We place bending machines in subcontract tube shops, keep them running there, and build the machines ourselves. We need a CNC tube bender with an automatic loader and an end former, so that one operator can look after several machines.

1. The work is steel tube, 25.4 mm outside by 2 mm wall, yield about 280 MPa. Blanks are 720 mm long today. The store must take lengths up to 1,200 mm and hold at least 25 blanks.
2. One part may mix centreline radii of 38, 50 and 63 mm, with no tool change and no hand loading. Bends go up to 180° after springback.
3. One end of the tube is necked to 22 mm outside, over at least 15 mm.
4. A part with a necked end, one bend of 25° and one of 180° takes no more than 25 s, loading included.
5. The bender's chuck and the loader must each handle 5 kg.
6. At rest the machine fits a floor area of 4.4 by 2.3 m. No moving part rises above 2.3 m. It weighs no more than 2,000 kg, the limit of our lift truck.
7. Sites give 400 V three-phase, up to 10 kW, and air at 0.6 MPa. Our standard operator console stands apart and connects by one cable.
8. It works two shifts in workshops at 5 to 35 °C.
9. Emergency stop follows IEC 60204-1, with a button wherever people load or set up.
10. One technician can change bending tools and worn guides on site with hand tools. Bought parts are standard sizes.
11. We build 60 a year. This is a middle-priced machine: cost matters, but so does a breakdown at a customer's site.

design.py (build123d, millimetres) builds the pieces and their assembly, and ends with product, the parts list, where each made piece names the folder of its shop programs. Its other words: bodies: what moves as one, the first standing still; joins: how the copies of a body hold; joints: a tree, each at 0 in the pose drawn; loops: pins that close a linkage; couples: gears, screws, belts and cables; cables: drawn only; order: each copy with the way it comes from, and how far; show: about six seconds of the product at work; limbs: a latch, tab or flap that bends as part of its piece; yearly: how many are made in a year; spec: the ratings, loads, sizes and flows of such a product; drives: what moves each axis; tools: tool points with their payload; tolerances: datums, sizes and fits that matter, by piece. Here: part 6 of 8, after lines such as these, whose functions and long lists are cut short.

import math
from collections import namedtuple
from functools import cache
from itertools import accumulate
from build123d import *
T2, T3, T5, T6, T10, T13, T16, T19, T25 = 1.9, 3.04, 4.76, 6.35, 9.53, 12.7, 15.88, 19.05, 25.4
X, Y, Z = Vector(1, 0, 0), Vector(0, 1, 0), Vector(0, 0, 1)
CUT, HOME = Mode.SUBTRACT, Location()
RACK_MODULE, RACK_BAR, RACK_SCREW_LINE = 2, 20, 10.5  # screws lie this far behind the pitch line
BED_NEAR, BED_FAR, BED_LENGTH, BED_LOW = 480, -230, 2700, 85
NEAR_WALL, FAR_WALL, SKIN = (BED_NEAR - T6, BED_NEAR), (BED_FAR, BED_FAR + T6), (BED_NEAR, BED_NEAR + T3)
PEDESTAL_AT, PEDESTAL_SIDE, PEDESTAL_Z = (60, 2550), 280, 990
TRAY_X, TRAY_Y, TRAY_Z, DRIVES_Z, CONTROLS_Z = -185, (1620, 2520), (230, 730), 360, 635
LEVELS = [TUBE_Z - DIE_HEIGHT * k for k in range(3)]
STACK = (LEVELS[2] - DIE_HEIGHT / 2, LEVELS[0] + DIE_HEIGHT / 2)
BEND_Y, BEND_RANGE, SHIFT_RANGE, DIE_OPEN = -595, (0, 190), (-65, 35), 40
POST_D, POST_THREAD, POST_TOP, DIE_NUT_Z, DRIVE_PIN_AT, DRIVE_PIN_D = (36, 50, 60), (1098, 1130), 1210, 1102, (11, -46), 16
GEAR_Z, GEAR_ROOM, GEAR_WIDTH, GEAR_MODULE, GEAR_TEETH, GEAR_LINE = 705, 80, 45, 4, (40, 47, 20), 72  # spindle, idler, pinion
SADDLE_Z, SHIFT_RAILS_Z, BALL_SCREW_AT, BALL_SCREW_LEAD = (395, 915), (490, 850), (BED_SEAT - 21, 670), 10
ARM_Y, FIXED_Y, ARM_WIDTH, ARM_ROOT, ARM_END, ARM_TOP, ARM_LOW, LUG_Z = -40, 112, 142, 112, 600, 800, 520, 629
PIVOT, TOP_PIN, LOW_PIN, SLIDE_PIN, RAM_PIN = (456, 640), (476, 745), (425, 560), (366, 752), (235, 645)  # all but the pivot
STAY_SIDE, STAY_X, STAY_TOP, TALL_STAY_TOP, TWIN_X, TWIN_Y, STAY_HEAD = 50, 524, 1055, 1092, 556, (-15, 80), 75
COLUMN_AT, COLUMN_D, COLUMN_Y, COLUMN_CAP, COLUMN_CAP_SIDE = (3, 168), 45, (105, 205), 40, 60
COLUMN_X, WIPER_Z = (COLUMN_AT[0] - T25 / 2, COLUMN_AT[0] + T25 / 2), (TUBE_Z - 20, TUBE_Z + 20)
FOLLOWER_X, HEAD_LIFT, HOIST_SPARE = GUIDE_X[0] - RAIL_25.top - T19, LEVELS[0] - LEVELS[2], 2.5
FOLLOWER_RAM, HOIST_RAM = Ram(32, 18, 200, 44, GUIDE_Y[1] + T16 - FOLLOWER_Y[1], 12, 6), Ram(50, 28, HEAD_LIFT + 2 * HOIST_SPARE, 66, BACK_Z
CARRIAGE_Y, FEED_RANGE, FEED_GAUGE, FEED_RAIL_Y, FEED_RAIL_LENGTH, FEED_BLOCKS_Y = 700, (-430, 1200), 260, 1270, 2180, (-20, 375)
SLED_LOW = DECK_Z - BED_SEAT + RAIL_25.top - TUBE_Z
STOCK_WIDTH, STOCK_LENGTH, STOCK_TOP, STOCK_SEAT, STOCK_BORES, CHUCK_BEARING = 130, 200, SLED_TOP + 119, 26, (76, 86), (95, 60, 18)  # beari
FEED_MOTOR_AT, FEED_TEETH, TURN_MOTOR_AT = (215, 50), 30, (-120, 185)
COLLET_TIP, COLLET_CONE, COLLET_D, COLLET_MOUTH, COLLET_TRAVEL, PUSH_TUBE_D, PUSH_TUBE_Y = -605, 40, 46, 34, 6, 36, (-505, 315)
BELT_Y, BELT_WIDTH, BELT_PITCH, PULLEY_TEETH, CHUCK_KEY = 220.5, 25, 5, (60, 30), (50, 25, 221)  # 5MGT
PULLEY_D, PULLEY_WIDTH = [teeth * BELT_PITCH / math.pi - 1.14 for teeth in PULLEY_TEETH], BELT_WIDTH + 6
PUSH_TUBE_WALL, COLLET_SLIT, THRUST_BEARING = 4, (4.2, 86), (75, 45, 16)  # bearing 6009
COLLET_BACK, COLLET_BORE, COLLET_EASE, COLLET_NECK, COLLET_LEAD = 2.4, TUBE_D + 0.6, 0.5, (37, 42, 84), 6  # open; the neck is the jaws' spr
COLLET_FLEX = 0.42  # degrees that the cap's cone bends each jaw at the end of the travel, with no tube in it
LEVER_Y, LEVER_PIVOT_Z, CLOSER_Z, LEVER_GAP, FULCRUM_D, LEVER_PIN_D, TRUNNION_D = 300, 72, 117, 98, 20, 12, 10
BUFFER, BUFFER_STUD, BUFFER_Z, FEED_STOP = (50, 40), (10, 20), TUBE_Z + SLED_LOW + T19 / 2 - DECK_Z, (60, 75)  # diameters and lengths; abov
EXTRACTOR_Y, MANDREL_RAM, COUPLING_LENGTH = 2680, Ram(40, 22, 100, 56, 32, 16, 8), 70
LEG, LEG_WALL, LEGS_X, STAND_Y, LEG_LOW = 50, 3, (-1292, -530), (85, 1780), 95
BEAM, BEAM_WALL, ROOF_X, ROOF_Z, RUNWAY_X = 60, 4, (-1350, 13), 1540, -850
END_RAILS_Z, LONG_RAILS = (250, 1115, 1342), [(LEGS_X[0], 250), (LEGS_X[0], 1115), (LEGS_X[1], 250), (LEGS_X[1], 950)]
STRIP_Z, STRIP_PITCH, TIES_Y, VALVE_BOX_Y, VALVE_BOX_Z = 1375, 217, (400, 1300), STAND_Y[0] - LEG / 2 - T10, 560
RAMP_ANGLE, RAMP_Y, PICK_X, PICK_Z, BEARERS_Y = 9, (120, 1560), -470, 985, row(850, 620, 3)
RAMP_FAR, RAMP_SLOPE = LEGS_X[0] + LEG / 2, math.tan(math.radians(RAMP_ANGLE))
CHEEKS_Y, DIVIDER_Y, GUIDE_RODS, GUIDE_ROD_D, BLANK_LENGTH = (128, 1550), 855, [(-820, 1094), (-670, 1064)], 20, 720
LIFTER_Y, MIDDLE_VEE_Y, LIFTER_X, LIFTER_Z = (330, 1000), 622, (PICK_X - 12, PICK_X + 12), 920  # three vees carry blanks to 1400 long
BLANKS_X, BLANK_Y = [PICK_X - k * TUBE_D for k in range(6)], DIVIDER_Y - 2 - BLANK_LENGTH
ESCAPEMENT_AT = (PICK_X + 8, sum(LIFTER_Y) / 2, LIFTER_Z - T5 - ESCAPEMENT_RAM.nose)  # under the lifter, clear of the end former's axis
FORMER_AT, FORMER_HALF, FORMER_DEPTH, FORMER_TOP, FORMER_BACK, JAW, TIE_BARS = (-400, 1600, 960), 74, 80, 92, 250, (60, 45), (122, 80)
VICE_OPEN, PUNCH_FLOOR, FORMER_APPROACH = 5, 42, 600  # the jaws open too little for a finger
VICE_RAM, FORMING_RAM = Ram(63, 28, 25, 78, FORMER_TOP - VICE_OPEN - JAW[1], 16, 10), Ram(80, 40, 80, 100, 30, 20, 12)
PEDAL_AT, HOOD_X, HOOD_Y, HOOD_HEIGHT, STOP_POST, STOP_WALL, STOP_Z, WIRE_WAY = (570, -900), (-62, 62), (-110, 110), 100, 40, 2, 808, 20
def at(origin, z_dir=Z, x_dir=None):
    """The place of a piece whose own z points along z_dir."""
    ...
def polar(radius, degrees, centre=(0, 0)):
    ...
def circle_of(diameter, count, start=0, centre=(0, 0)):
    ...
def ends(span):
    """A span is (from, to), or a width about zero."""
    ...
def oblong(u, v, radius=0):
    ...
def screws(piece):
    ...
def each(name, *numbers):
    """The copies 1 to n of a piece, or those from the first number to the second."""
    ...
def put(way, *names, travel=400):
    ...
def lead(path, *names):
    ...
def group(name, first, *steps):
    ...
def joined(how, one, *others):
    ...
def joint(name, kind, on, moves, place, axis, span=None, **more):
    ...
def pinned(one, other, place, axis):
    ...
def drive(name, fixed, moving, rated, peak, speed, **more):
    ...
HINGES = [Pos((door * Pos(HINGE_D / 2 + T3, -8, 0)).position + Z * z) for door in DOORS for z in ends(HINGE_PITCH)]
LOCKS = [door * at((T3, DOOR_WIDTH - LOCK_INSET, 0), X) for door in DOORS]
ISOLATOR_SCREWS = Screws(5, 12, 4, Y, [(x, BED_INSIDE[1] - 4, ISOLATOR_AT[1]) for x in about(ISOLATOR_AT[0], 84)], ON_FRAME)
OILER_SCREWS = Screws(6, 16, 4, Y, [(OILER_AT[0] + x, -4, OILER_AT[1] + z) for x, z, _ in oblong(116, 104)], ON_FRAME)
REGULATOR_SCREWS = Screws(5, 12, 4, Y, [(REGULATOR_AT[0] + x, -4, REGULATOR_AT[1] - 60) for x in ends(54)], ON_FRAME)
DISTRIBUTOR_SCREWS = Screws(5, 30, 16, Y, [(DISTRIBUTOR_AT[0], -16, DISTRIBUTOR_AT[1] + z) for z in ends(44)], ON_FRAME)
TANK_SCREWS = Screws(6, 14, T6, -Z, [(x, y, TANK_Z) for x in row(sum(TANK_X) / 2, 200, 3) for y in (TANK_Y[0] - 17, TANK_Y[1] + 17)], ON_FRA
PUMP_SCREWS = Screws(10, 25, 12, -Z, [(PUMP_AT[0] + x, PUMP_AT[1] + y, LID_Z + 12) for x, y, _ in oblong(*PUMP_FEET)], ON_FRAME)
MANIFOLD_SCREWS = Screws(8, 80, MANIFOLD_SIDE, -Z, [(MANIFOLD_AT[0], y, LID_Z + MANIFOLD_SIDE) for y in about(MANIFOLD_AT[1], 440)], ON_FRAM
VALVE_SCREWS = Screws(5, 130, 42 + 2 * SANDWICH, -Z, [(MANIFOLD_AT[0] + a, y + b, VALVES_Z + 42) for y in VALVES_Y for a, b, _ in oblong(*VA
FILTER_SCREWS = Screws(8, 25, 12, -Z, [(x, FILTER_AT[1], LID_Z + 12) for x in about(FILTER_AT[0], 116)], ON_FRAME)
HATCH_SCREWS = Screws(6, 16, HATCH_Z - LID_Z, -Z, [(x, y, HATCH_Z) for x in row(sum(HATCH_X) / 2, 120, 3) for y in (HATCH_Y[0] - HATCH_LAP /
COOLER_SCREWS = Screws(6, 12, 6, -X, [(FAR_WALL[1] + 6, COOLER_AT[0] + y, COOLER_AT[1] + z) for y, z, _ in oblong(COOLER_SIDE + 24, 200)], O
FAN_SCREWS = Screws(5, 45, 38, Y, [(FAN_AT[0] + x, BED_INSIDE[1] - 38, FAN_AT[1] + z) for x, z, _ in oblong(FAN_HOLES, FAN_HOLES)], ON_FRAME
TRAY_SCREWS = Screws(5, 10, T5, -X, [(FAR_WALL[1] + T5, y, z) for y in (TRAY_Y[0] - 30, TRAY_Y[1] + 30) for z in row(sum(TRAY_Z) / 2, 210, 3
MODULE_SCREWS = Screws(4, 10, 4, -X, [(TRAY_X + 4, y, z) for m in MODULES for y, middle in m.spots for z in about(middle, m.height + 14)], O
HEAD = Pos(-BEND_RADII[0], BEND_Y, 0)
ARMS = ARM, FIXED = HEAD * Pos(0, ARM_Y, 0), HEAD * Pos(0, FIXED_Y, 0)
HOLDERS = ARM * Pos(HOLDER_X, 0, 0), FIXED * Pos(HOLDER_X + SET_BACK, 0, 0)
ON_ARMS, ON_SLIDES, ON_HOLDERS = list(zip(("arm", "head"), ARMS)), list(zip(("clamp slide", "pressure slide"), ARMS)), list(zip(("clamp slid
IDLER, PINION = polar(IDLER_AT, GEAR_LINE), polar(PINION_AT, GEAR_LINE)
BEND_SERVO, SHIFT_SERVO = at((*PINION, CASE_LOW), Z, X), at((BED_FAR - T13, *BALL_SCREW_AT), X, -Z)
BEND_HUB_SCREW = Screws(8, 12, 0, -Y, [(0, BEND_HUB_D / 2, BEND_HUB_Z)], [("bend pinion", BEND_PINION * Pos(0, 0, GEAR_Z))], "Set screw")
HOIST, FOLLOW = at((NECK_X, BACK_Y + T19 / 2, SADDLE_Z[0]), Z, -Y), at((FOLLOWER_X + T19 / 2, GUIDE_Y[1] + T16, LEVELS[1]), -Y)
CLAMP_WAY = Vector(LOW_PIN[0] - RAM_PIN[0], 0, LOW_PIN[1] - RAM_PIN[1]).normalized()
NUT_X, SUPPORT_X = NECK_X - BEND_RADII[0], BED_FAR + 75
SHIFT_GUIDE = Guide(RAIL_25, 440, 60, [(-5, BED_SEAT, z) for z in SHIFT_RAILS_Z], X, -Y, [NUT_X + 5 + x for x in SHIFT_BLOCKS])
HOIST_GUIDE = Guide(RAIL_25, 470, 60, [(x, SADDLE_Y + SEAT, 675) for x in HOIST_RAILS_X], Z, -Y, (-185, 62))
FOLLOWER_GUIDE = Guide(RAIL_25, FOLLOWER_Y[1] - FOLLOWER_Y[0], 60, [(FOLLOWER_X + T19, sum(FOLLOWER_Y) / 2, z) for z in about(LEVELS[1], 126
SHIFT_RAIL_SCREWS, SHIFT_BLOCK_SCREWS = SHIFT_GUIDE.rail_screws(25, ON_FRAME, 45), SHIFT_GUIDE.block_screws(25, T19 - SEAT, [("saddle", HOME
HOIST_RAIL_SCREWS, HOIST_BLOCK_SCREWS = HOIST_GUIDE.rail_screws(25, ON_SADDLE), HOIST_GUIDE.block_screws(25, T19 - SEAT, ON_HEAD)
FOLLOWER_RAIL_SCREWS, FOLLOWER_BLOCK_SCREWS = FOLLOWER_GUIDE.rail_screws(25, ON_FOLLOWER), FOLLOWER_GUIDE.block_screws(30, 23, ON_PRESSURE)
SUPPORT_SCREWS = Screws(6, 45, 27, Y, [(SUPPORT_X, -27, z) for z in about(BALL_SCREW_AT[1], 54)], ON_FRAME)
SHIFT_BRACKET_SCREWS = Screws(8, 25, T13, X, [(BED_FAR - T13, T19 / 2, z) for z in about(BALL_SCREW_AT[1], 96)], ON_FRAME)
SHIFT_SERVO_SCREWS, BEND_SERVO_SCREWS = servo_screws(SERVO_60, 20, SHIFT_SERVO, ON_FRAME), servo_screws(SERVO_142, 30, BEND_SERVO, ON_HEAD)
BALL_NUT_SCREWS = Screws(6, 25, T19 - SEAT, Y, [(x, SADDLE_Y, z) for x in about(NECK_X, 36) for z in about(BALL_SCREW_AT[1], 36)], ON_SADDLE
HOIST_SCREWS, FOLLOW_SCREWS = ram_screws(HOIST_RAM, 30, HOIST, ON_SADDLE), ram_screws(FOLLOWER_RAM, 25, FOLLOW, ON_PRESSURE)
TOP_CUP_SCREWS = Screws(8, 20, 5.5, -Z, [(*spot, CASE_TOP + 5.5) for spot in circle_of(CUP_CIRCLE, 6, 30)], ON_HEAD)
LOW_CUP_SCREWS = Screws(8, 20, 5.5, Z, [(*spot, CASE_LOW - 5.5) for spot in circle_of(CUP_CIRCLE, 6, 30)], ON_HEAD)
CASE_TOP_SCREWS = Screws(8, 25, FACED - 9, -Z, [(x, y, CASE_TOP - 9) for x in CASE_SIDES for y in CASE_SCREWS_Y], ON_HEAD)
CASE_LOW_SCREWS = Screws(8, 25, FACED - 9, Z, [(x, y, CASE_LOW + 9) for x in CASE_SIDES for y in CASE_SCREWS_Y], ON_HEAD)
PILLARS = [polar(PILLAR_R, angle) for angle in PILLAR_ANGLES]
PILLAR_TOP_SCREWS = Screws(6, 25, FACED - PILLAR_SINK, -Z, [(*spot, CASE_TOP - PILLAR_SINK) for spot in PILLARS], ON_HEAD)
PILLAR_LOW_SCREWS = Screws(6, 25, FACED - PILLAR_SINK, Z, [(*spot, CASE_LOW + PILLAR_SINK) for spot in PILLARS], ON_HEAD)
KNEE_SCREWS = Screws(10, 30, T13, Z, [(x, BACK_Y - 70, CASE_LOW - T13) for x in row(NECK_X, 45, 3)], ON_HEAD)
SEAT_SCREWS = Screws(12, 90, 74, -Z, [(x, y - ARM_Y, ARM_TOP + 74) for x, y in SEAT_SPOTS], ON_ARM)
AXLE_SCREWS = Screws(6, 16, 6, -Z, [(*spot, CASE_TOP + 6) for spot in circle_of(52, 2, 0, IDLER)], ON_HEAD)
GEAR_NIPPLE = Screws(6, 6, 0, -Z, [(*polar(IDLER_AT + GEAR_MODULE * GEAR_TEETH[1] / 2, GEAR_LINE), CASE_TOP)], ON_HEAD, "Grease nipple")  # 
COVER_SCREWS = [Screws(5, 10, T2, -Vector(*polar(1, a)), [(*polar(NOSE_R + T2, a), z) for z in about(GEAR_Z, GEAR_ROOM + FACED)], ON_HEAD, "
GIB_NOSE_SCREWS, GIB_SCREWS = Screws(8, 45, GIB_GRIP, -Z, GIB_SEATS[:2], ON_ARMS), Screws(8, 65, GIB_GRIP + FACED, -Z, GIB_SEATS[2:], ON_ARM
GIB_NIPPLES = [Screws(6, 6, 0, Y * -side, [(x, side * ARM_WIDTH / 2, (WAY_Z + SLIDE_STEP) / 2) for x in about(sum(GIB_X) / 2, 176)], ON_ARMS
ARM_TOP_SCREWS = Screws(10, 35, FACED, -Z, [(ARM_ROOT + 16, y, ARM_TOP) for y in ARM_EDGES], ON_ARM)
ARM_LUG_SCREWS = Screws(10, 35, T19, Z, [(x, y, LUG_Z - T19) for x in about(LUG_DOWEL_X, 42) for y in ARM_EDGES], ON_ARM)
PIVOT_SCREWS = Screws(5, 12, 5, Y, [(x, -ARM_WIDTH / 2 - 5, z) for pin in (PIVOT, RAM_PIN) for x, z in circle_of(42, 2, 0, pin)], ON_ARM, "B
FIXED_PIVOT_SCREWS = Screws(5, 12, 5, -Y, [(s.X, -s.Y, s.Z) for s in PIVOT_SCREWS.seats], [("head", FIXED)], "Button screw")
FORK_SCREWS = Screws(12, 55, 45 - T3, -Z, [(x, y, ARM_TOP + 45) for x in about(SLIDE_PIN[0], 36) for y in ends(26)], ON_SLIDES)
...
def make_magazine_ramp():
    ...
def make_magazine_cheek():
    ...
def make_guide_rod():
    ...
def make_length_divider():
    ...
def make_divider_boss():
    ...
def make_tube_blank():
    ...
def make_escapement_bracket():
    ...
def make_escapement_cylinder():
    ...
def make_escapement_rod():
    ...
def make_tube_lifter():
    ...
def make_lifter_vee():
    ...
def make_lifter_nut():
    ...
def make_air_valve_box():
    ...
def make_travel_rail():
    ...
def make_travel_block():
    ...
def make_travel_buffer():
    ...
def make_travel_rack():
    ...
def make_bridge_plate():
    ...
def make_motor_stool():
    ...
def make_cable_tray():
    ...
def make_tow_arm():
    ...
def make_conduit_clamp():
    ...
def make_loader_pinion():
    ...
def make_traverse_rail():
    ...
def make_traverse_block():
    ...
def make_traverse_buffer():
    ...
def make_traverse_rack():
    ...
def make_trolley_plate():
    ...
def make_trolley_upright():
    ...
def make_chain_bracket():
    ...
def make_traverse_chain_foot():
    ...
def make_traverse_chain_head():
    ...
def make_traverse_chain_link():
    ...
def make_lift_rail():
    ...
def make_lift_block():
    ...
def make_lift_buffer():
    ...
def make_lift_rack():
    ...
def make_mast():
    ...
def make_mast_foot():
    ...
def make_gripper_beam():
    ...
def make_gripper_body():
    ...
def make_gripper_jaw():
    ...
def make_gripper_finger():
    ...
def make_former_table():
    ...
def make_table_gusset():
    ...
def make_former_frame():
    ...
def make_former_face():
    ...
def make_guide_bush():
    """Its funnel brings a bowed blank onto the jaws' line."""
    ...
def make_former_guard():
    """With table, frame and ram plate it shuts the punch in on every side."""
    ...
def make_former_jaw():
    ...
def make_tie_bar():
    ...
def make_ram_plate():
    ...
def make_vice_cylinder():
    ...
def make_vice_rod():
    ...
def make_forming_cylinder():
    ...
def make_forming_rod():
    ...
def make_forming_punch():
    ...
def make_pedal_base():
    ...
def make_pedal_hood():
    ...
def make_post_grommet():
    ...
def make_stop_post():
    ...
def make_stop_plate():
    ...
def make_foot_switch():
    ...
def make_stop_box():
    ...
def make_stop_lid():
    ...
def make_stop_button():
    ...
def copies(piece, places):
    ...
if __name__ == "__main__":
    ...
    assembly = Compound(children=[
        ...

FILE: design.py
        HEAD * make_die_post(),  # Die post-1
        HEAD * Pos(*DRIVE_PIN_AT, ARM_TOP) * make_drive_pin(),  # Drive pin-1
        HEAD * Pos(0, 0, LEVELS[0]) * make_top_bend_die(),  # Top bend die-1
        HEAD * Pos(0, 0, LEVELS[1]) * make_middle_bend_die(),  # Middle bend die-1
        HEAD * Pos(0, 0, LEVELS[2]) * make_bottom_bend_die(),  # Bottom bend die-1
        HEAD * Pos(0, 0, STACK[1]) * make_die_spacer(),  # Die spacer-1
        HEAD * Pos(0, 0, DIE_NUT_Z) * make_die_nut(),  # Die nut-1
        HOLDERS[0] * Pos(0, 0, LEVELS[0]) * make_top_clamp_die(),  # Top clamp die-1
        HOLDERS[0] * Pos(0, 0, LEVELS[1]) * make_middle_clamp_die(),  # Middle clamp die-1
        HOLDERS[0] * Pos(0, 0, LEVELS[2]) * make_bottom_clamp_die(),  # Bottom clamp die-1
        HEAD * make_follower_guide(),  # Follower guide-1
        HEAD * make_guide_tenon(),  # Guide tenon-1
        *copies(make_follower_rail(), [HEAD * p for p in FOLLOWER_GUIDE.rails]),  # Follower rail
        *copies(make_follower_block(), [HEAD * p for p in FOLLOWER_GUIDE.blocks]),  # Follower block
        HEAD * make_follower_plate(),  # Follower plate-1
        HEAD * make_top_pressure_die(),  # Top pressure die-1
        HEAD * make_middle_pressure_die(),  # Middle pressure die-1
        HEAD * make_bottom_pressure_die(),  # Bottom pressure die-1
        HEAD * make_follower_bracket(),  # Follower bracket-1
        HEAD * FOLLOW * make_follower_cylinder(),  # Follower cylinder-1
        HEAD * FOLLOW * make_follower_rod(),  # Follower rod-1
        ARM * make_stay_foot(),  # Stay foot-1

        FIXED * make_twin_stay_foot(),  # Twin stay foot-1
        *copies(make_stay_post(), [ARM * Pos(STAY_X, 0, ARM_TOP + T19), FIXED * Pos(TWIN_X, TWIN_Y[1], ARM_TOP + T19)]),  # Stay post
        FIXED * Pos(TWIN_X, TWIN_Y[0], ARM_TOP + T19) * make_tall_stay_post(),  # Tall stay post-1
        FIXED * Pos(TWIN_X + STAY_SIDE / 2, 0, ARM_TOP + T19) * make_stay_frame(),  # Stay frame-1
        *copies(make_stay_head(), [ARM * Pos(STAY_X, 0, STAY_TOP), FIXED * Pos(TWIN_X, TWIN_Y[0], TALL_STAY_TOP), FIXED * Pos(TWIN_X, TWIN_Y[1], STAY_TOP), HEAD * Pos(*COLUMN_AT, WIPER_Z[1] + COLUMN_CAP)]),  # Stay head
        HEAD * make_wiper_column(),  # Wiper column-1
        HEAD * make_column_foot(),  # Column foot-1
        HEAD * Pos(*COLUMN_AT, WIPER_Z[1]) * make_column_cap(),  # Column cap-1
        HEAD * Pos(*COLUMN_AT, WIPER_Z[1] + 19) * make_column_stud(),  # Column stud-1
        HEAD * make_wiper_arm(),  # Wiper arm-1
        HEAD * make_wiper_die(),  # Wiper die-1
        *copies(make_feed_rail(), FEED_GUIDE.rails),  # Feed rail
        *copies(make_feed_block(), FEED_GUIDE.blocks),  # Feed block
        FEED_RACK.place * make_feed_rack(),  # Feed rack-1
        *copies(make_feed_buffer(), [place * at((0, 0, BUFFER_Z), Y) for place in FEED_STOPS]),  # Feed buffer
        *copies(make_feed_stop(), FEED_STOPS),  # Feed stop
        CARRIAGE * make_carriage_plate(),  # Carriage plate-1
        CARRIAGE * make_headstock(),  # Headstock-1
        *copies(make_headstock_dowel(), [CARRIAGE * at((*spot, SLED_LOW), -Z) for spot in STOCK_DOWELS]),  # Headstock dowel
        *copies(make_chuck_outer_ring(), [CHUCK * Pos(0, 0, y) for y in (STOCK_SEAT - CHUCK_BEARING[2], STOCK_LENGTH - STOCK_SEAT)]),  # Chuck outer ring
        *copies(make_chuck_inner_ring(), [CHUCK * Pos(0, 0, y) for y in (STOCK_SEAT - CHUCK_BEARING[2], STOCK_LENGTH - STOCK_SEAT)]),  # Chuck inner ring
        CHUCK * make_chuck_spindle(),  # Chuck spindle-1
        CHUCK * Pos(0, 0, STOCK_LENGTH - STOCK_SEAT + CHUCK_BEARING[2]) * make_chuck_nut(),  # Chuck nut-1
        CHUCK * make_chuck_key(),  # Chuck key-1
        CHUCK * make_chuck_pulley(),  # Chuck pulley-1
        CHUCK * Pos(0, 0, BELT_Y + PULLEY_WIDTH / 2) * make_pulley_circlip(),  # Pulley circlip-1
        CARRIAGE * TURN_SERVO * make_motor_pulley(),  # Motor pulley-1
        CHUCK * make_timing_belt(),  # Timing belt-1
        CARRIAGE * make_turn_bracket(),  # Turn bracket-1
        CARRIAGE * make_washer_strip(),  # Washer strip-1
        *copies(make_small_gearbox(), [CARRIAGE * TURN_SERVO, *[BRIDGE * p for p in LOADER_SERVOS]]),  # Small gearbox
        *copies(make_small_motor(), [CARRIAGE * TURN_SERVO, *[BRIDGE * p for p in LOADER_SERVOS]]),  # Small motor
        *copies(make_small_shaft(), [CARRIAGE * TURN_SERVO, *LOADER_PINIONS]),  # Small shaft
        CARRIAGE * FEED_SERVO * make_feed_gearbox(),  # Feed gearbox-1
        CARRIAGE * FEED_SERVO * make_feed_motor(),  # Feed motor-1
        FEED_PINION * make_feed_shaft(),  # Feed shaft-1
        FEED_PINION * make_feed_pinion(),  # Feed pinion-1
        CHUCK * make_nose_tube(),  # Nose tube-1
        CHUCK * make_collet_cap(),  # Collet cap-1
        CHUCK * make_collet(),  # Collet-1
        CHUCK * make_push_tube(),  # Push tube-1
        THRUST * make_thrust_collar(),  # Thrust collar-1
        THRUST * Pos(0, 0, THRUST_BEARING[2] / 2) * make_shaft_circlip(),  # Shaft circlip-1
        THRUST * at((0, 0, -THRUST_BEARING[2] / 2), -Z) * make_bore_circlip(),  # Bore circlip-1
        THRUST * Pos(0, 0, -THRUST_BEARING[2] / 2) * make_thrust_inner_ring(),  # Thrust inner ring-1
        THRUST * Pos(0, 0, -THRUST_BEARING[2] / 2) * make_thrust_outer_ring(),  # Thrust outer ring-1
        THRUST * make_thrust_ring(),  # Thrust ring-1
        *copies(make_trunnion(), [THRUST * at((way * (THRUST_BEARING[0] / 2 + 24.5), 0, 0), X * way) for way in (-1, 1)]),  # Trunnion
        CARRIAGE * make_closer_bar(),  # Closer bar-1
        *copies(make_closer_lever(), [CARRIAGE * Pos(x, LEVER_Y, 0) for x in ends(LEVER_GAP + T10)]),  # Closer lever
        CARRIAGE * at((-60, LEVER_Y, LEVER_PIVOT_Z), X) * make_fulcrum_pin(),  # Fulcrum pin-1
        CARRIAGE * at((-60, LEVER_Y, CLOSER_Z), X) * make_lever_pin(),  # Lever pin-1
        CARRIAGE * at((-22.5, 0, CLOSER_Z), X) * make_anchor_pin(),  # Anchor pin-1
        *copies(make_lever_spacer(), [CARRIAGE * at((way * T19 / 2, LEVER_Y, LEVER_PIVOT_Z), X * way) for way in (-1, 1)]),  # Lever spacer
        CLOSER * make_collet_cylinder(),  # Collet cylinder-1
        CLOSER * make_collet_cylinder_rod(),  # Collet cylinder rod-1
        HOME * make_extractor_base(),  # Extractor base-1
        HOME * make_extractor_upright(),  # Extractor upright-1
        *copies(make_extractor_gusset(), [Pos(x, EXTRACTOR_Y - T19, PEDESTAL_Z + T13) for x in ends(104)]),  # Extractor gusset
        EXTRACTOR * make_mandrel_cylinder(),  # Mandrel cylinder-1
        EXTRACTOR * Pos(0, 0, MANDREL_RAM.stroke) * make_mandrel_cylinder_rod(),  # Mandrel cylinder rod-1
        EXTRACTOR * Pos(0, 0, MANDREL_RAM.stroke + MANDREL_RAM.nose) * make_rod_coupling(),  # Rod coupling-1
        CHAIN_LINKS[0] * make_chain_foot(),  # Chain foot-1
        CHAIN_HEAD * make_chain_head(),  # Chain head-1
        *copies(make_chain_link(), CHAIN_LINKS),  # Chain link
        *copies(make_stand_leg(), [Pos(x, y, LEG_LOW) for x in LEGS_X for y in STAND_Y]),  # Stand leg
        HOME * make_valve_box_pad(),  # Valve box pad-1
        *copies(make_end_rail(), [at((RAMP_FAR, y, z), X) for y in STAND_Y for z in END_RAILS_Z]),  # End rail
        *copies(make_long_rail(), [at((x, STAND_Y[0] + LEG / 2, z), Y) for x, z in LONG_RAILS]),  # Long rail
        *copies(make_leg_sole(), [Pos(x, y, LEG_LOW) for x in LEGS_X for y in STAND_Y]),  # Leg sole
        *copies(make_stand_foot_nut(), [at((x, y, LEG_LOW - T16), -Z) for x in LEGS_X for y in STAND_Y]),  # Stand foot nut
        *copies(make_stand_foot(), [Pos(x, y, 0) for x in LEGS_X for y in STAND_Y]),  # Stand foot
        *copies(make_cap_plate(), CAPS),  # Cap plate
        *copies(make_tapped_pad(), CAPS),  # Tapped pad
        *copies(make_knee_brace(), [Pos(0, y, 0) for y in STAND_Y]),  # Knee brace
        Pos(LEGS_X[0] - LEG / 2, STAND_MIDDLE, STRIP_Z) * make_back_strip(),  # Back strip-1
        *copies(make_stand_tie(), [Pos(0, y, 0) for y in TIES_Y]),  # Stand tie
        *copies(make_roof_end_tube(), [Pos(sum(ROOF_X) / 2, y, ROOF_Z + BEAM / 2) * Rot(0, 0, turn) for y, turn in zip(STAND_Y, (0, 180))]),  # Roof end tube
        HOME * make_roof_far_tube(),  # Roof far tube-1
        HOME * make_roof_middle_tube(),  # Roof middle tube-1
        HOME * make_roof_near_tube(),  # Roof near tube-1
        *copies(make_ramp_bearer(), [Pos(0, y, 0) for y in BEARERS_Y]),  # Ramp bearer
        HOME * make_magazine_ramp(),  # Magazine ramp-1
        *copies(make_magazine_cheek(), [Pos(0, y, 0) for y in CHEEKS_Y]),  # Magazine cheek
        *copies(make_guide_rod(), [at((x, CHEEKS_Y[0] + T5 / 2, z), Y) for x, z in GUIDE_RODS]),  # Guide rod
        Pos(0, DIVIDER_Y, 1) * make_length_divider(),  # Length divider-1
        *copies(make_divider_boss(), [at((x, DIVIDER_Y + T5, z), Y, Z) for x, z in GUIDE_RODS]),  # Divider boss
        *copies(make_tube_blank(), [at((x, BLANK_Y, ramp(x) + BLANK_Z - PICK_Z), Y) for x in BLANKS_X]),  # Tube blank
        HOME * make_escapement_bracket(),  # Escapement bracket-1
        ESCAPEMENT * make_escapement_cylinder(),  # Escapement cylinder-1
        ESCAPEMENT * make_escapement_rod(),  # Escapement rod-1
        HOME * make_tube_lifter(),  # Tube lifter-1
        HOME * make_lifter_vee(),  # Lifter vee-1
        Pos(*ESCAPEMENT_AT[:2], LIFTER_Z) * make_lifter_nut(),  # Lifter nut-1
        Pos(LEGS_X[0], VALVE_BOX_Y, VALVE_BOX_Z) * make_air_valve_box(),  # Air valve box-1
        *copies(make_travel_rail(), TRAVEL_GUIDE.rails),  # Travel rail
        *copies(make_travel_block(), TRAVEL_GUIDE.blocks),  # Travel block
        *copies(make_travel_buffer(), TRAVEL_GUIDE.buffers),  # Travel buffer
        TRAVEL_RACK.place * make_travel_rack(),  # Travel rack-1
        BRIDGE * make_bridge_plate(),  # Bridge plate-1
        BRIDGE * make_motor_stool(),  # Motor stool-1
        HOME * make_cable_tray(),  # Cable tray-1
        HOME * make_tow_arm(),  # Tow arm-1
        *copies(make_conduit_clamp(), [place for _, place in CONDUIT_CLAMPS]),  # Conduit clamp
        *copies(make_loader_pinion(), LOADER_PINIONS),  # Loader pinion
        *copies(make_traverse_rail(), [BRIDGE * p for p in TRAVERSE_GUIDE.rails]),  # Traverse rail
        *copies(make_traverse_block(), [BRIDGE * p for p in TRAVERSE_GUIDE.blocks]),  # Traverse block
        *copies(make_traverse_buffer(), [BRIDGE * p for p in TRAVERSE_GUIDE.buffers]),  # Traverse buffer
        BRIDGE * TRAVERSE_RACK.place * make_traverse_rack(),  # Traverse rack-1
        BRIDGE * make_trolley_plate(),  # Trolley plate-1
        BRIDGE * make_trolley_upright(),  # Trolley upright-1
        BRIDGE * make_chain_bracket(),  # Chain bracket-1
        BRIDGE * TRAVERSE_FOOT * make_traverse_chain_foot(),  # Traverse chain foot-1
        BRIDGE * TRAVERSE_HEAD * make_traverse_chain_head(),  # Traverse chain head-1
        *copies(make_traverse_chain_link(), TRAVERSE_LINKS),  # Traverse chain link
        BRIDGE_CLIP.place * make_bundle_clip(),  # Bundle clip-1
        *copies(make_lift_rail(), [BRIDGE * p for p in LIFT_GUIDE.rails]),  # Lift rail
        *copies(make_lift_block(), [BRIDGE * p for p in LIFT_GUIDE.blocks]),  # Lift block
        *copies(make_lift_buffer(), [BRIDGE * p for p in LIFT_GUIDE.buffers]),  # Lift buffer
        BRIDGE * LIFT_RACK.place * make_lift_rack(),  # Lift rack-1
        BRIDGE * make_mast(),  # Mast-1
        BRIDGE * make_mast_foot(),  # Mast foot-1
        BRIDGE * make_gripper_beam(),  # Gripper beam-1
        *copies(make_gripper_body(), GRIPPERS),  # Gripper body
        *copies(make_gripper_jaw(), FINGERS),  # Gripper jaw
        *copies(make_gripper_finger(), FINGERS),  # Gripper finger
        FORMER * make_former_table(),  # Former table-1
        *copies(make_table_gusset(), [Pos(BED_FAR, FORMER_AT[1] + y, FORMER_AT[2] - FORMER_HALF - T13) for y in (-15, FORMER_BACK)]),  # Table gusset
        FORMER * make_former_frame(),  # Former frame-1
        FORMER * make_former_face(),  # Former face-1
        FORMER * at((0, -T13, 0), -Y) * make_guide_bush(),  # Guide bush-1
        FORMER * make_former_guard(),  # Former guard-1
        *copies(make_former_jaw(), [FORMER * Pos(0, FORMER_DEPTH / 2, z) * Rot(0, turn, 0) for z, turn in ((0, 180), (VICE_OPEN, 0))]),  # Former jaw
        *copies(make_tie_bar(), [FORMER * at((x, FORMER_DEPTH, z), Y) for x, z, _ in oblong(*TIE_BARS)]),  # Tie bar
        FORMER * make_ram_plate(),  # Ram plate-1
        FORMER * VICE * make_vice_cylinder(),  # Vice cylinder-1
        FORMER * VICE * make_vice_rod(),  # Vice rod-1
        FORMER * FORMING * make_forming_cylinder(),  # Forming cylinder-1
        FORMER * FORMING * make_forming_rod(),  # Forming rod-1
        FORMER * FORMING * Pos(0, 0, FORMING_RAM.nose) * make_forming_punch(),  # Forming punch-1
        PEDAL * make_pedal_base(),  # Pedal base-1
        PEDAL * make_pedal_hood(),  # Pedal hood-1
        *copies(make_post_grommet(), [PEDAL * at((0, 0, HOOD_HEIGHT - T3), -Z), *[place * Pos(0, 0, STOP_Z + 3) for place in STOPS]]),  # Post grommet
        PEDAL * Pos(0, 0, HOOD_HEIGHT) * make_stop_post(),  # Stop post-1
        *copies(make_stop_plate(), STOPS),  # Stop plate
        PEDAL * Pos(0, 0, T13) * make_foot_switch(),  # Foot switch-1
        *copies(make_stop_box(), [place * Pos(0, 0, STOP_Z) for place in STOPS]),  # Stop box
        *copies(make_stop_lid(), [place * Pos(0, 0, STOP_Z) for place in STOPS]),  # Stop lid
        *copies(make_stop_button(), [place * Pos(0, 0, STOP_Z) for place in STOPS]),  # Stop button
        *screws("Button screw M3x6"),  # Button screw M3x6
        *screws("Button screw M3x8"),  # Button screw M3x8
        *screws("Button screw M3x10"),  # Button screw M3x10
        *screws("Button screw M4x8"),  # Button screw M4x8
        *screws("Button screw M4x10"),  # Button screw M4x10
        *screws("Button screw M5x10"),  # Button screw M5x10
        *screws("Button screw M5x12"),  # Button screw M5x12
        *screws("Button screw M6x12"),  # Button screw M6x12
        *screws("Button screw M8x30"),  # Button screw M8x30
        *screws("Dog screw M8x16"),  # Dog screw M8x16
        *screws("End screw M5x10"),  # End screw M5x10
        *screws("Grease nipple M6x6"),  # Grease nipple M6x6
        *screws("Hex bolt M8x35"),  # Hex bolt M8x35
        *screws("Hex bolt M20x100"),  # Hex bolt M20x100
        *screws("Hex bolt M20x220"),  # Hex bolt M20x220
        *screws("Screw M4x12"),  # Screw M4x12
        *screws("Screw M4x16"),  # Screw M4x16
        *screws("Screw M4x18"),  # Screw M4x18
        *screws("Screw M4x20"),  # Screw M4x20
        *screws("Screw M4x25"),  # Screw M4x25
        *screws("Screw M4x30"),  # Screw M4x30
        *screws("Screw M4x35"),  # Screw M4x35
        *screws("Screw M5x10"),  # Screw M5x10
        *screws("Screw M5x12"),  # Screw M5x12
        *screws("Screw M5x14"),  # Screw M5x14
        *screws("Screw M5x20"),  # Screw M5x20
        *screws("Screw M5x30"),  # Screw M5x30
        *screws("Screw M5x45"),  # Screw M5x45
        *screws("Screw M5x130"),  # Screw M5x130
        *screws("Screw M6x12"),  # Screw M6x12
        *screws("Screw M6x14"),  # Screw M6x14
        *screws("Screw M6x16"),  # Screw M6x16
        *screws("Screw M6x20"),  # Screw M6x20
        *screws("Screw M6x25"),  # Screw M6x25
        *screws("Screw M6x30"),  # Screw M6x30
        *screws("Screw M6x45"),  # Screw M6x45
        *screws("Screw M8x18"),  # Screw M8x18
        *screws("Screw M8x20"),  # Screw M8x20
        *screws("Screw M8x25"),  # Screw M8x25
        *screws("Screw M8x30"),  # Screw M8x30
        *screws("Screw M8x35"),  # Screw M8x35
        *screws("Screw M8x40"),  # Screw M8x40
        *screws("Screw M8x45"),  # Screw M8x45
        *screws("Screw M8x65"),  # Screw M8x65
        *screws("Screw M8x80"),  # Screw M8x80
        *screws("Screw M10x25"),  # Screw M10x25
        *screws("Screw M10x30"),  # Screw M10x30
        *screws("Screw M10x35"),  # Screw M10x35
        *screws("Screw M12x30"),  # Screw M12x30
        *screws("Screw M12x35"),  # Screw M12x35
        *screws("Screw M12x40"),  # Screw M12x40
        *screws("Screw M12x45"),  # Screw M12x45
        *screws("Screw M12x55"),  # Screw M12x55
        *screws("Screw M12x90"),  # Screw M12x90
        *screws("Screw M12x110"),  # Screw M12x110
        *screws("Screw M16x30"),  # Screw M16x30
        *screws("Set screw M6x10"),  # Set screw M6x10
        *screws("Set screw M8x12"),  # Set screw M8x12
    ])

S235, C45, ALLOY, STAINLESS, ALUMINIUM, BRONZE = "mild steel S235", "steel C45", "alloy steel 42CrMo4", "stainless steel 304", "aluminium 6061-T6", "phosphor bronze"
WHITE, SLATE, DARK, BLACK, OXIDE, BRIGHT = "#e9e4d6 paint", "#46505e paint", "#3b3f49 paint", "#1b1d24 paint", "blackened steel", "ground steel"
STANDARDS = {"Screw": "ISO4762", "Button screw": "ISO7380", "Set screw": "ISO4026", "Hex bolt": "ISO4017"}
GUIDE_25, GUIDE_15 = "profile rail and carriage 25, cut to length, 26.5 kN", "profile rail and carriage 15, cut to length, 11.4 kN"
SMALL_SERVO = "AC servo motor 230 V 400 W with absolute encoder, brake and planetary gearbox 25:1"
joins, joints, loops, couples, drives, order, cables, show = [], [], [], [], [], [], [], []

MAIN_SWITCH = "main switch 400 V 40 A, four poles, padlockable"
DOOR_HINGE, DOOR_LOCK, BEACON = "weld-on lift-off hinge 60 x 12", "quarter-turn cabinet lock with handle and key", "signal tower 24 V 3 W, red"
joins += [*joined("weld", "Bed floor-1", "Front plate-1", "Rear plate-1", "Far wall-1", "Bed shell-1", "Bulkhead-1", *each("Foot lug", 4)),
          *joined("weld", "Deck-1", "Front plate-1", "Rear plate-1", "Far wall-1", "Bed shell-1", *each("Pedestal wall", 4)),
          *joined("weld", "Far wall-1", "Front plate-1", "Rear plate-1", "Bulkhead-1", "Lug rib-4"),
          *joined("weld", "Bed shell-1", "Front plate-1", "Rear plate-1", "Lifting ear-1", "Lug rib-3"),
          *joined("weld", "Front plate-1", "Lifting ear-1", *each("Lug rib", 2)), *joined("weld", "Pedestal top-1", *each("Pedestal wall", 4)),
          *[[f"Lug rib-{k}", f"Foot lug-{k}", "weld"] for k in (1, 2, 3, 4)], *joined("weld", "Bed shell-1", *each("Hinge pin leaf", 4)),
          *joined("weld", "Door-1", *each("Hinge socket leaf", 2)), *joined("weld", "Door-2", *each("Hinge socket leaf", 3, 4)),
          *joined("press", "Front plate-1", "Grommet-1"), *joined("press", "Rear plate-1", "Grommet-2"), *joined("press", "Far wall-1", *each("Wall edging", 4)),
          *joined("press", "Bulkhead-1", *each("Bulkhead edging", 2)), *joined("press", "Bed shell-1", "Shelf edging-1"),
          *[[stud, sheet, "weld"] for stud, sheet in zip(each("Earth stud", 4), ("Door-1", "Door-2", "Side panel-1", "Far wall-1"))]]
for k, side in enumerate(("front", "rear")):
    joints += [joint(f"{side} door", "hinge", "frame", f"{side} door", HINGES[2 * k], Z if k else -Z, (0, 175), lifts_off=True, holds_by="hand"),
               joint(f"{side} lock", "hinge", f"{side} door", f"{side} tongue", LOCKS[k], X, holds_by=[f"Door lock-{k + 1}", f"Lock tongue-{k + 1}"])]  # its quarter-turn stops are inside the lock
order += [group("bed", "Bed floor-1", put(-X, "Far wall-1"), put(-Y, "Front plate-1"), put(Y, "Rear plate-1"), put(X, "Bulkhead-1", travel=800), put(X, "Bed shell-1"),
                put(Z, "Deck-1"), put(Z, "Lifting ear-1"), put(-Z, *each("Foot lug", 4)), put(Z, *each("Lug rib", 4)), *[put(Z, wall) for wall in each("Pedestal wall", 4)],
                put(Z, "Pedestal top-1"), put(X, *each("Hinge pin leaf", 4)),
                lead([X * 100, Y * 200, X * 800], "Earth stud-4"), put(-X, "Former table-1"), put(-X, *each("Table gusset", 2))),
          {"put": ["@bed"]}, put(-Z, *each("Machine foot", 4)), put(Z, *each("Foot nut", 4), travel=30),
          put(-Y, "Lubricator-1", "Air regulator-1", "Oil distributor-1", *each("Bulkhead union", 8)), OILER_SCREWS.driven(), REGULATOR_SCREWS.driven(), DISTRIBUTOR_SCREWS.driven(),
          put(-Y, "Grommet-1", *each("Cable gland", 2), "Twin gland-1", "Line clip-1"), LEAD_CLIP.screw.driven(), lead([Y * 300, Z * 200, X * 600], *each("Gland nut", 3)), put(Y, "Grommet-2"),
          put(-X, *each("Wall edging", 4)), lead([-Y * 300, -Z * 100, X * 600], "Bulkhead edging-2"), lead([-Y * 300, Z * 200, X * 600], "Bulkhead edging-1"), put(Z, "Shelf edging-1"),
          lead([-Y * 200, X * 600], "Isolator-1"), ISOLATOR_SCREWS.driven(0, 200, [X * 600]), put(Y, "Isolator handle-1", "Reset button-1"), *FEED_GUIDE.mounted("Feed", FEED_RAIL_SCREWS, -1)]

joins += [*joined("weld", "Tank tub-1", *each("Tank end", 2), *each("Tank skid", 2), "Tank lid-1"), *joined("weld", "Tank lid-1", *each("Tank end", 2)),
          *joined("weld", "Tank tub-1", *each("Tank boss", 2)), *joined("press", "Suction grommet-1", "Hatch cover-1", "Suction strainer-1")]
order += [group("hatch", "Hatch cover-1", put(Z, "Suction grommet-1"), put(-Z, "Suction strainer-1")),
          group("power pack", "Tank tub-1", put(Z, *each("Tank end", 2)), put(-Z, *each("Tank skid", 2)), put(Z, "Tank lid-1"), put(X, *each("Tank boss", 2)),
                put(X, "Drain plug-1", "Oil level glass-1"), put(Z, "Hatch gasket-1"), put(Z, "@hatch"), HATCH_SCREWS.driven(), put(Z, "Pump unit-1", "Manifold-1", "Return filter-1"),
                PUMP_SCREWS.driven(), MANIFOLD_SCREWS.driven(), FILTER_SCREWS.driven(),
                put(Z, *each("Reducing valve", 8)), put(Z, *each("Throttle valve", 8)), put(Z, *each("Solenoid valve", 6), "Hoist valve-1", "Follower valve-1"), VALVE_SCREWS.driven()),
          lead([X * 50, Y * 150, X * 800], "Oil cooler-1"), COOLER_SCREWS.driven(0, 200, [Y * 150, X * 600]), lead([Z * 140, X * 800], "@power pack"), TANK_SCREWS.driven(0, 150, [X * 800]),
          lead([-Y * 200, X * 600], "Cabinet fan-1"), FAN_SCREWS.driven(0, 200, [X * 600]),
          {**lead([Vector(*polar(1400, 50))], "Control tray-1"), "turn": {"at": [FAR_WALL[1], TRAY_Y[0] - 40, 0], "axis": [0, 0, -1], "angle": 40}}, TRAY_SCREWS.driven(),
          put(X, "Bend drive-1", "Feed drive-1", *each("Small drive", 5), "Terminal row-1", "Main breaker-1", "Pump breaker-1", "Supply breaker-1",
              *each("Contactor", 3), "Power supply-1", "Safety relay-1", "Motion PLC-1", travel=800),
          MODULE_SCREWS.driven()]

STEEL_GREY = "#8b8e96 paint"
BEND_MOTOR, SHIFT_MOTOR = "AC servo motor 400 V 2.5 kW with absolute encoder, brake 12 N m and planetary gearbox 50:1", "AC servo motor 230 V 400 W with absolute encoder and planetary gearbox 5:1"

BALL_SCREW, TAPER_BEARING, IDLER_BEARING = "ball screw 20 x 10 with block nut", "taper roller bearing 32014, 70 x 110 x 25", "double-row ball bearing 3307-2RS, 35 x 80 x 34.9"
HOIST_CYLINDER, DIE_CYLINDER = "hydraulic cylinder 50/28 x 125 with position sensor and check valve, 140 bar", "hydraulic cylinder 50/28 x 50, eye ends, with end switches, 140 bar"
FOLLOWER_CYLINDER = "hydraulic cylinder 32/18 x 200 with position sensor, 140 bar"
joins += [*joined("weld", "Saddle-1", "Saddle ledge-1"), *joined("weld", "Head back-1", *each("Case side", 2), *each("Head knee", 2), "Knee plate-1"), *joined("weld", "Knee plate-1", *each("Head knee", 2)),
          *joined("weld", "Case side-2", "Case front-1", "Fixed arm side-2"), *joined("weld", "Case front-1", "Fixed arm side-1"), *joined("weld", "Arm end-2", *each("Fixed arm side", 2)),
          *joined("weld", "Arm end-1", *each("Arm side", 2)), *joined("weld", "Arm web-1", *each("Arm side", 2)), *joined("weld", "Arm side-2", "Sleeve hanger-1"),
          *joined("weld", "Stay foot-1", "Stay post-1"), *joined("weld", "Twin stay foot-1", "Stay post-2", "Tall stay post-1", "Stay frame-1"),
          *joined("clamp", "Shift coupling-1", "Shift shaft-1", "Ball screw-1"), *joined("press", "Bend spindle-1", *each("Taper roller bearing inner ring", 2)),
          *joined("press", "Idler gear-1", "Idler outer ring-1"), *joined("press", "Arm top-1", *each("Arm dowel", 2)),
          *joined("press", "Arm lug-1", *each("Arm dowel", 3, 4)), *joined("press", "Case top-1", *each("Arm dowel", 5, 8)), *joined("press", "Case bottom-1", *each("Arm dowel", 9, 10)),
          *joined("weld", "Column foot-1", "Wiper column-1"), *joined("press", "Arm dowel-11", "Wiper column-1", "Wiper arm-1")]
joints += [joint("head shift", "slide", "frame", "saddle", Pos(NUT_X, *BALL_SCREW_AT), X, SHIFT_RANGE), joint("ball screw", "hinge", "frame", "ball screw", SHIFT_SERVO, X),
           joint("head lift", "slide", "saddle", "head", HEAD * HOIST, Z, (0, HEAD_LIFT)), joint("bend", "hinge", "head", "arm", HEAD * Pos(0, 0, GEAR_Z), -Z, BEND_RANGE),
           joint("idler", "hinge", "head", "idler", HEAD * Pos(*IDLER, GEAR_Z), -Z), joint("bend pinion", "hinge", "head", "bend pinion", HEAD * Pos(*PINION, GEAR_Z), -Z)]
for k, (name, (base, arm)) in enumerate(zip(("clamp", "pressure"), ON_ARMS)):
    pivot, top, low, fork, anchor = (arm * Pos(x, 0, z) for x, z in (PIVOT, TOP_PIN, LOW_PIN, SLIDE_PIN, RAM_PIN))
    joints += [joint(name, "slide", base, f"{name} slide", fork, -X, (0, DIE_OPEN)), joint(f"{name} rocker", "hinge", base, f"{name} rocker", pivot, Y),
               joint(f"{name} link", "hinge", f"{name} rocker", f"{name} link", top, Y), joint(f"{name} barrel", "hinge", base, f"{name} barrel", anchor, Y),
               joint(f"{name} rod", "slide", f"{name} barrel", f"{name} rod", low, CLAMP_WAY)]
    loops += [pinned(f"{name} link", f"{name} slide", fork, Y), pinned(f"{name} rod", f"{name} rocker", low, Y)]
    joins += [*joined("press", f"Bearing cartridge-{k + 1}", f"Taper roller bearing outer ring-{k + 1}", f"Spindle seal-{k + 1}"), *joined("press", f"Slide fork-{k + 1}", f"Link pin-{3 * k + 3}"),
              *joined("press", f"Arm side-{k + 1}", f"Arm dowel-{k + 1}", f"Arm dowel-{k + 3}"), *joined("press", f"Fixed arm side-{k + 1}", f"Arm dowel-{k + 5}"),
              *joined("press", f"Case side-{k + 1}", f"Arm dowel-{k + 7}", f"Arm dowel-{k + 9}"), *joined("press", f"Link-{k + 1}", *each("Link bush", 2 * k + 1, 2 * k + 2)),
              *joined("press", f"Rocker bush-{k + 1}", *each("Rocker cheek", 2 * k + 1, 2 * k + 2)),
              *[[pin, cheek, "press"] for pin in each("Link pin", 3 * k + 1, 3 * k + 2) for cheek in each("Rocker cheek", 2 * k + 1, 2 * k + 2)]]
joints += [joint("follow", "slide", "pressure slide", "follower", HEAD * FOLLOW, -Y, (0, FOLLOWER_RAM.stroke), after={"bend": 120})]  # the PLC gears it to the bend, radius times angle up to its full stroke, so it never runs with the arm at home
couples += [{"follows": "ball screw", "drive": "head shift", "ratio": -360 / BALL_SCREW_LEAD, "between": ["Ball screw-1", "Ball nut-1"], "unit": True},
            {"follows": "idler", "drive": "bend", "ratio": -GEAR_TEETH[0] / GEAR_TEETH[1], "between": ["Idler gear-1", "Spindle gear-1"]},
            {"follows": "bend pinion", "drive": "idler", "ratio": -GEAR_TEETH[1] / GEAR_TEETH[2], "between": ["Bend pinion-1", "Idler gear-1"]}]
drives += [drive("bend", "Bend gearbox-1", "Bend shaft-1", 700, 1400, 180, brake=True),  # 8 N m at 3000 rpm through 100:1
           drive("head shift", "Shift gearbox-1", "Shift shaft-1", 3400, 8000, 100), drive("head lift", "Hoist cylinder-1", "Hoist rod-1", 19000, 27000, 100, brake=True),  # its brake is a pilot-operated check valve
           drive("clamp", "Die cylinder-1", "Die cylinder rod-1", 16000, 21000, 80), drive("pressure", "Die cylinder-2", "Die cylinder rod-2", 12000, 21000, 80),  # rated at 107 and 80 bar, peak at 140
           drive("follow", "Follower cylinder-1", "Follower rod-1", 8000, 11000, 200)]


def linkage(k, side):
    """The steps that fill an arm's box with its cylinder, rocker and link; side: where the pivot pins come from."""
    n, name = k + 1, ("clamp", "pressure")[k]
    return [group(f"{name} link", f"Link-{n}", put(Y, *each("Link bush", 2 * k + 1, 2 * n))),
            group(f"{name} rocker", f"Rocker cheek-{2 * n}", put(-Y, *each("Link pin", 3 * k + 1, 3 * k + 2), f"Rocker bush-{n}"), put(-Y, f"Rocker spacer-{n}"),
                  put(-Y, f"@{name} link"), put(-Y, f"Die cylinder-{n}", f"Die cylinder rod-{n}"),
                  put(-Y, f"Rocker cheek-{2 * n - 1}"), put(Z, f"Slide fork-{n}"), put(-Y, f"Link pin-{3 * n}")),
            put(-Z if k else Z, f"@{name} rocker"), put(-Z, *each("Pivot spacer", 4 * k + 1, 4 * n)), put(side, *each("Pivot pin", 2 * k + 1, 2 * n), travel=150), (PIVOT_SCREWS, FIXED_PIVOT_SCREWS)[k].driven()]


def die_slide(k):
    n = k + 1
    gibs = [group(f"gib {2 * k + m + 1}", f"Gib-{2 * k + m + 1}", GIB_NIPPLES[1 - m].driven(k)) for m in (0, 1)]
    return [*gibs, put(Z, *each("Wear strip", 2 * k + 1, 2 * n)), put(Z, f"Die slide-{n}"), FORK_SCREWS.driven(k), put(Z, f"@gib {2 * n - 1}"), put(Z, f"@gib {2 * n}"), GIB_SCREWS.driven(k), GIB_NOSE_SCREWS.driven(k),
            put(Z, f"Slide track-{n}"), TRACK_SCREWS.driven(k),
            put(Z, f"Nut block-{n}"), NUT_BLOCK_SCREWS.driven(k), group(f"adjuster {n}", ADJUSTERS[k].names[0], put(X, f"Adjuster nut-{n}")), lead([-X * 45, Z * 400], f"@adjuster {n}"),
            put(X, *each("Keeper", 2 * k + 1, 2 * n)), put(Z, f"@holder {n}"), KEEPER_SCREWS.driven(k)]


order += [*SHIFT_GUIDE.mounted("Shift", SHIFT_RAIL_SCREWS, -1), put(-Y, "Screw support-1"), SUPPORT_SCREWS.driven(),
          lead([X * 80, -Y * 200], "Ball screw-1", "Ball nut-1"), put(-X, "Support nut-1"), put(-X, "Shift coupling-1"), put(-X, "Shift bracket-1"), SHIFT_BRACKET_SCREWS.driven(),
          put(-X, "Shift gearbox-1", "Shift motor-1", "Shift shaft-1"), SHIFT_SERVO_SCREWS.driven(),
          group("saddle", "Saddle-1", put(-Y, "Saddle ledge-1"), *HOIST_GUIDE.mounted("Hoist", HOIST_RAIL_SCREWS, 1)),
          put(-Y, "@saddle"), SHIFT_BLOCK_SCREWS.driven(), BALL_NUT_SCREWS.driven(),
          group("idler", "Idler gear-1", put(-Z, "Idler outer ring-1", "Idler inner ring-1")),
          group("bend drive", ["Bend gearbox-1", "Bend motor-1", "Bend shaft-1"], put(Z, "Bend pinion-1"), BEND_HUB_SCREW.driven()),
          group("bend spindle", "Bend spindle-1", put(-Z, "Taper roller bearing inner ring-1"), put(-Z, "Cone spacer-1"), put(X, "Gear key-1")),
          group("holder 1", "Die holder-1", put(-X, "Top clamp die-1", "Middle clamp die-1", "Bottom clamp die-1"), TENON_SCREWS.driven(0)),
          group("follower guide", "Follower guide-1", put(X, "Guide tenon-1"), GUIDE_TENON_SCREWS.driven()),
          group("holder 2", "Follower plate-1", put(-X, "Top pressure die-1", "Middle pressure die-1", "Bottom pressure die-1"), PRESSURE_DIE_SCREWS.driven(), *FOLLOWER_GUIDE.mounted("Follower", FOLLOWER_RAIL_SCREWS, -1),
                put(X, "@follower guide"), FOLLOWER_BLOCK_SCREWS.driven(), put(Y, "Follower bracket-1"), FOLLOW_BRACKET_SCREWS.driven(),
                put(Y, "Follower cylinder-1", "Follower rod-1"), FOLLOW_SCREWS.driven(), put(X, "Die holder-2"), TENON_SCREWS.driven(1)),
          group("wiper column", "Column foot-1", put(Z, "Wiper column-1")),
          group("stay", "Stay foot-1", put(Z, "Stay post-1")), group("twin stay", "Twin stay foot-1", put(Z, "Stay post-2", "Tall stay post-1"), put(X, "Stay frame-1")),
          group("arm box", "Arm end-1", put(-X, *each("Arm side", 2)), put(-X, "Arm web-1"), put(-Z, "Sleeve hanger-1"), *linkage(0, -Y), put(-Y, "Sleeve clip-1"), ARM_CLIP.screw.driven()),
          group("head", "Head back-1", put(-Y, *each("Case side", 2)), put(-Y, "Knee plate-1"), put(-Y, *each("Head knee", 2)), put(-Y, "Case front-1"), put(X, *each("Fixed arm side", 2)), put(X, "Arm end-2"),
                put(-Y, "Case bottom-1", travel=600), put(-Z, *each("Arm dowel", 9, 10)), CASE_LOW_SCREWS.driven(), KNEE_SCREWS.driven(), put(Z, "Idler spacer-2"), put(Z, "@idler"), put(Z, "Idler spacer-1"), put(Z, "Spindle gear-1"),
                put(Z, *each("Case pillar", len(PILLARS))), PILLAR_LOW_SCREWS.driven(), put(Z, "Case top-1"), put(Z, *each("Arm dowel", 7, 8)), CASE_TOP_SCREWS.driven(), PILLAR_TOP_SCREWS.driven(),
                GEAR_NIPPLE.driven(), put(-Y, "Arm dowel-5"), put(Y, "Arm dowel-6", travel=150), put(Z, "Idler axle-1"), AXLE_SCREWS.driven(),
                put(Z, "Bearing cartridge-1"), TOP_CUP_SCREWS.driven(), put(-Z, "Bearing cartridge-2"), LOW_CUP_SCREWS.driven(), put(Z, "Taper roller bearing outer ring-1"), put(-Z, "Taper roller bearing outer ring-2"),
                put(Z, "@bend spindle"), put(-Z, "Cone spacer-2"), put(-Z, "Taper roller bearing inner ring-2"), put(-Z, "Bearing nut-1"), put(Z, "Spindle seal-1"), put(-Z, "Spindle seal-2"),
                put(-Z, "@bend drive"), BEND_SERVO_SCREWS.driven(), put(Z, "Nose cover-1"), *[pattern.driven() for pattern in COVER_SCREWS], put(X, "Arm key-1", travel=30),
                *linkage(1, Y), put(Z, "Fixed arm top-1"), put(Z, "Arm top-1"), put(-Z, "@arm box"), ARM_TOP_SCREWS.driven(), put(-Z, "Arm lug-1"), ARM_LUG_SCREWS.driven(),
                put(Z, *each("Arm dowel", 2)), put(-Z, *each("Arm dowel", 3, 4)),
                put(Z, "Die seat-1"), put(Z, "Die post-1"), put(Z, "Drive pin-1"), SEAT_SCREWS.driven(), put(Z, "Bottom bend die-1"), put(Z, "Middle bend die-1"), put(Z, "Top bend die-1"),
                put(Z, "Die spacer-1"), put(Z, "Die nut-1"), *die_slide(0), *die_slide(1), put(X, "@stay"), STAY_SCREWS.driven(), put(X, "@twin stay"), TWIN_SCREWS.driven(),
                TWIN_PLUGS.driven(), put(-Y, "Arm cover-1"), ARM_COVER_SCREWS.driven(),
                put(Z, "@wiper column"), COLUMN_SCREWS.driven(), put(Z, "Wiper arm-1"), put(Z, "Arm dowel-11"), WIPER_ARM_SCREWS.driven(), put(Z, "Column stud-1"), put(Z, "Column cap-1"),
                lead([X * 35, Z * 300], "Wiper die-1"), WIPER_SCREWS.driven(), put(Z, *each("Stay head", 4))),
          put(-Y, "@head"), HOIST_BLOCK_SCREWS.driven(), lead([-Z * 70, X * 200, -Y * 700], "Hoist cylinder-1", "Hoist rod-1"), HOIST_SCREWS.driven()]

FEED_MOTOR, CHUCK_BEARINGS = "AC servo motor 230 V 1 kW with absolute encoder and planetary gearbox 10:1", "sealed angular contact ball bearing 7012-2RS, 60 x 95 x 18"
RELEASE_BEARING = "sealed deep groove ball bearing 45 x 75 x 16"
COLLET_CYLINDER, MANDREL_CYLINDER = "hydraulic cylinder 32/18 x 25, clevis ends, with end switches, 140 bar", "hydraulic cylinder 40/22 x 100 with end switches, 140 bar"
joins += [*joined("press", "Headstock-1", *each("Chuck outer ring", 2)), *joined("press", "Chuck spindle-1", *each("Chuck inner ring", 2), "Chuck pulley-1"),
          *joined("snap", "Chuck spindle-1", "Pulley circlip-1"), *joined("snap", "Thrust collar-1", "Shaft circlip-1"), *joined("snap", "Thrust ring-1", "Bore circlip-1"),
          *joined("press", "Headstock-1", *each("Headstock dowel", 2)), *joined("press", "Carriage plate-1", *each("Headstock dowel", 2)),
          *joined("press", "Thrust ring-1", "Thrust outer ring-1", *each("Trunnion", 2)), *joined("press", "Thrust collar-1", "Thrust inner ring-1"),
          *joined("press", "Closer bar-1", "Fulcrum pin-1"), *joined("press", "Lever pin-1", *each("Closer lever", 2)),
          *joined("weld", "Extractor base-1", "Extractor upright-1", *each("Extractor gusset", 2)), *joined("weld", "Extractor upright-1", *each("Extractor gusset", 2))]
joints += [joint("feed", "slide", "frame", "carriage", CARRIAGE, Y, FEED_RANGE), joint("feed pinion", "hinge", "carriage", "feed pinion", FEED_PINION, Z),
           joint("rotate", "hinge", "carriage", "chuck", CHUCK, Y, (-360, 360)), joint("turn pulley", "hinge", "carriage", "turn pulley", CARRIAGE * TURN_SERVO, Y),
           joint("closer barrel", "hinge", "carriage", "closer barrel", CLOSER, X), joint("closer rod", "slide", "closer barrel", "closer rod", CLOSER, Y), joint("thrust ring", "hinge", "collet", "thrust ring", THRUST, Y),
           joint("closer lever", "hinge", "thrust ring", "closer lever", THRUST, X),
           joint("collet", "slide", "chuck", "collet", CHUCK, -Y, (0, COLLET_TRAVEL), after=dict.fromkeys(COLLET_JAWS, COLLET_FLEX)),  # the cones meet at 2.6, the jaws lie on the tube by 4.8, and the rest is for their bite
           joint("mandrel", "slide", "frame", "mandrel", EXTRACTOR, Y, (0, MANDREL_RAM.stroke))]
JAW_ROOT = COLLET_TIP + COLLET_BACK + COLLET_NECK[2] - 6
limbs = [{"name": COLLET_JAWS[k], "of": "Collet-1", "box": [[min(x, 0), min(y, 0), COLLET_TIP], [max(x, 0), max(y, 0), JAW_ROOT]],
          "at": list((CHUCK * Pos(*polar(COLLET_NECK[0] / 2 - 2, 45 + 90 * k), JAW_ROOT)).position), "axis": list(Plane(CHUCK * Rot(0, 0, 45 + 90 * k)).y_dir), "range": [0, COLLET_FLEX]}
         for k, (x, y) in enumerate(circle_of(2 * COLLET_D, 4, 45))]
loops += [pinned("closer rod", "closer lever", CARRIAGE * Pos(0, LEVER_Y, CLOSER_Z), X),
          {**pinned("closer lever", "carriage", CARRIAGE * Pos(0, LEVER_Y, LEVER_PIVOT_Z), X), "type": "slot", "along": [0, 0, 1]}]
couples += [{"follows": "feed pinion", "drive": "feed", "ratio": 360 / (math.pi * RACK_MODULE * FEED_TEETH), "between": ["Feed pinion-1", "Feed rack-1"]},
            {"follows": "turn pulley", "drive": "rotate", "between": ["Motor pulley-1", "Chuck pulley-1"], "belt": "Timing belt-1"}]
drives += [drive("feed", "Feed gearbox-1", "Feed shaft-1", 1000, 2900, 940), drive("rotate", "Small gearbox-1", "Small shaft-1", 57, 80, 360, brake=True),  # its drive limits the peak to what the belt bears
           drive("collet", "Collet cylinder-1", "Collet cylinder rod-1", 5000, 6800, 60), drive("mandrel", "Mandrel cylinder-1", "Mandrel cylinder rod-1", 10000, 12000, 200)]
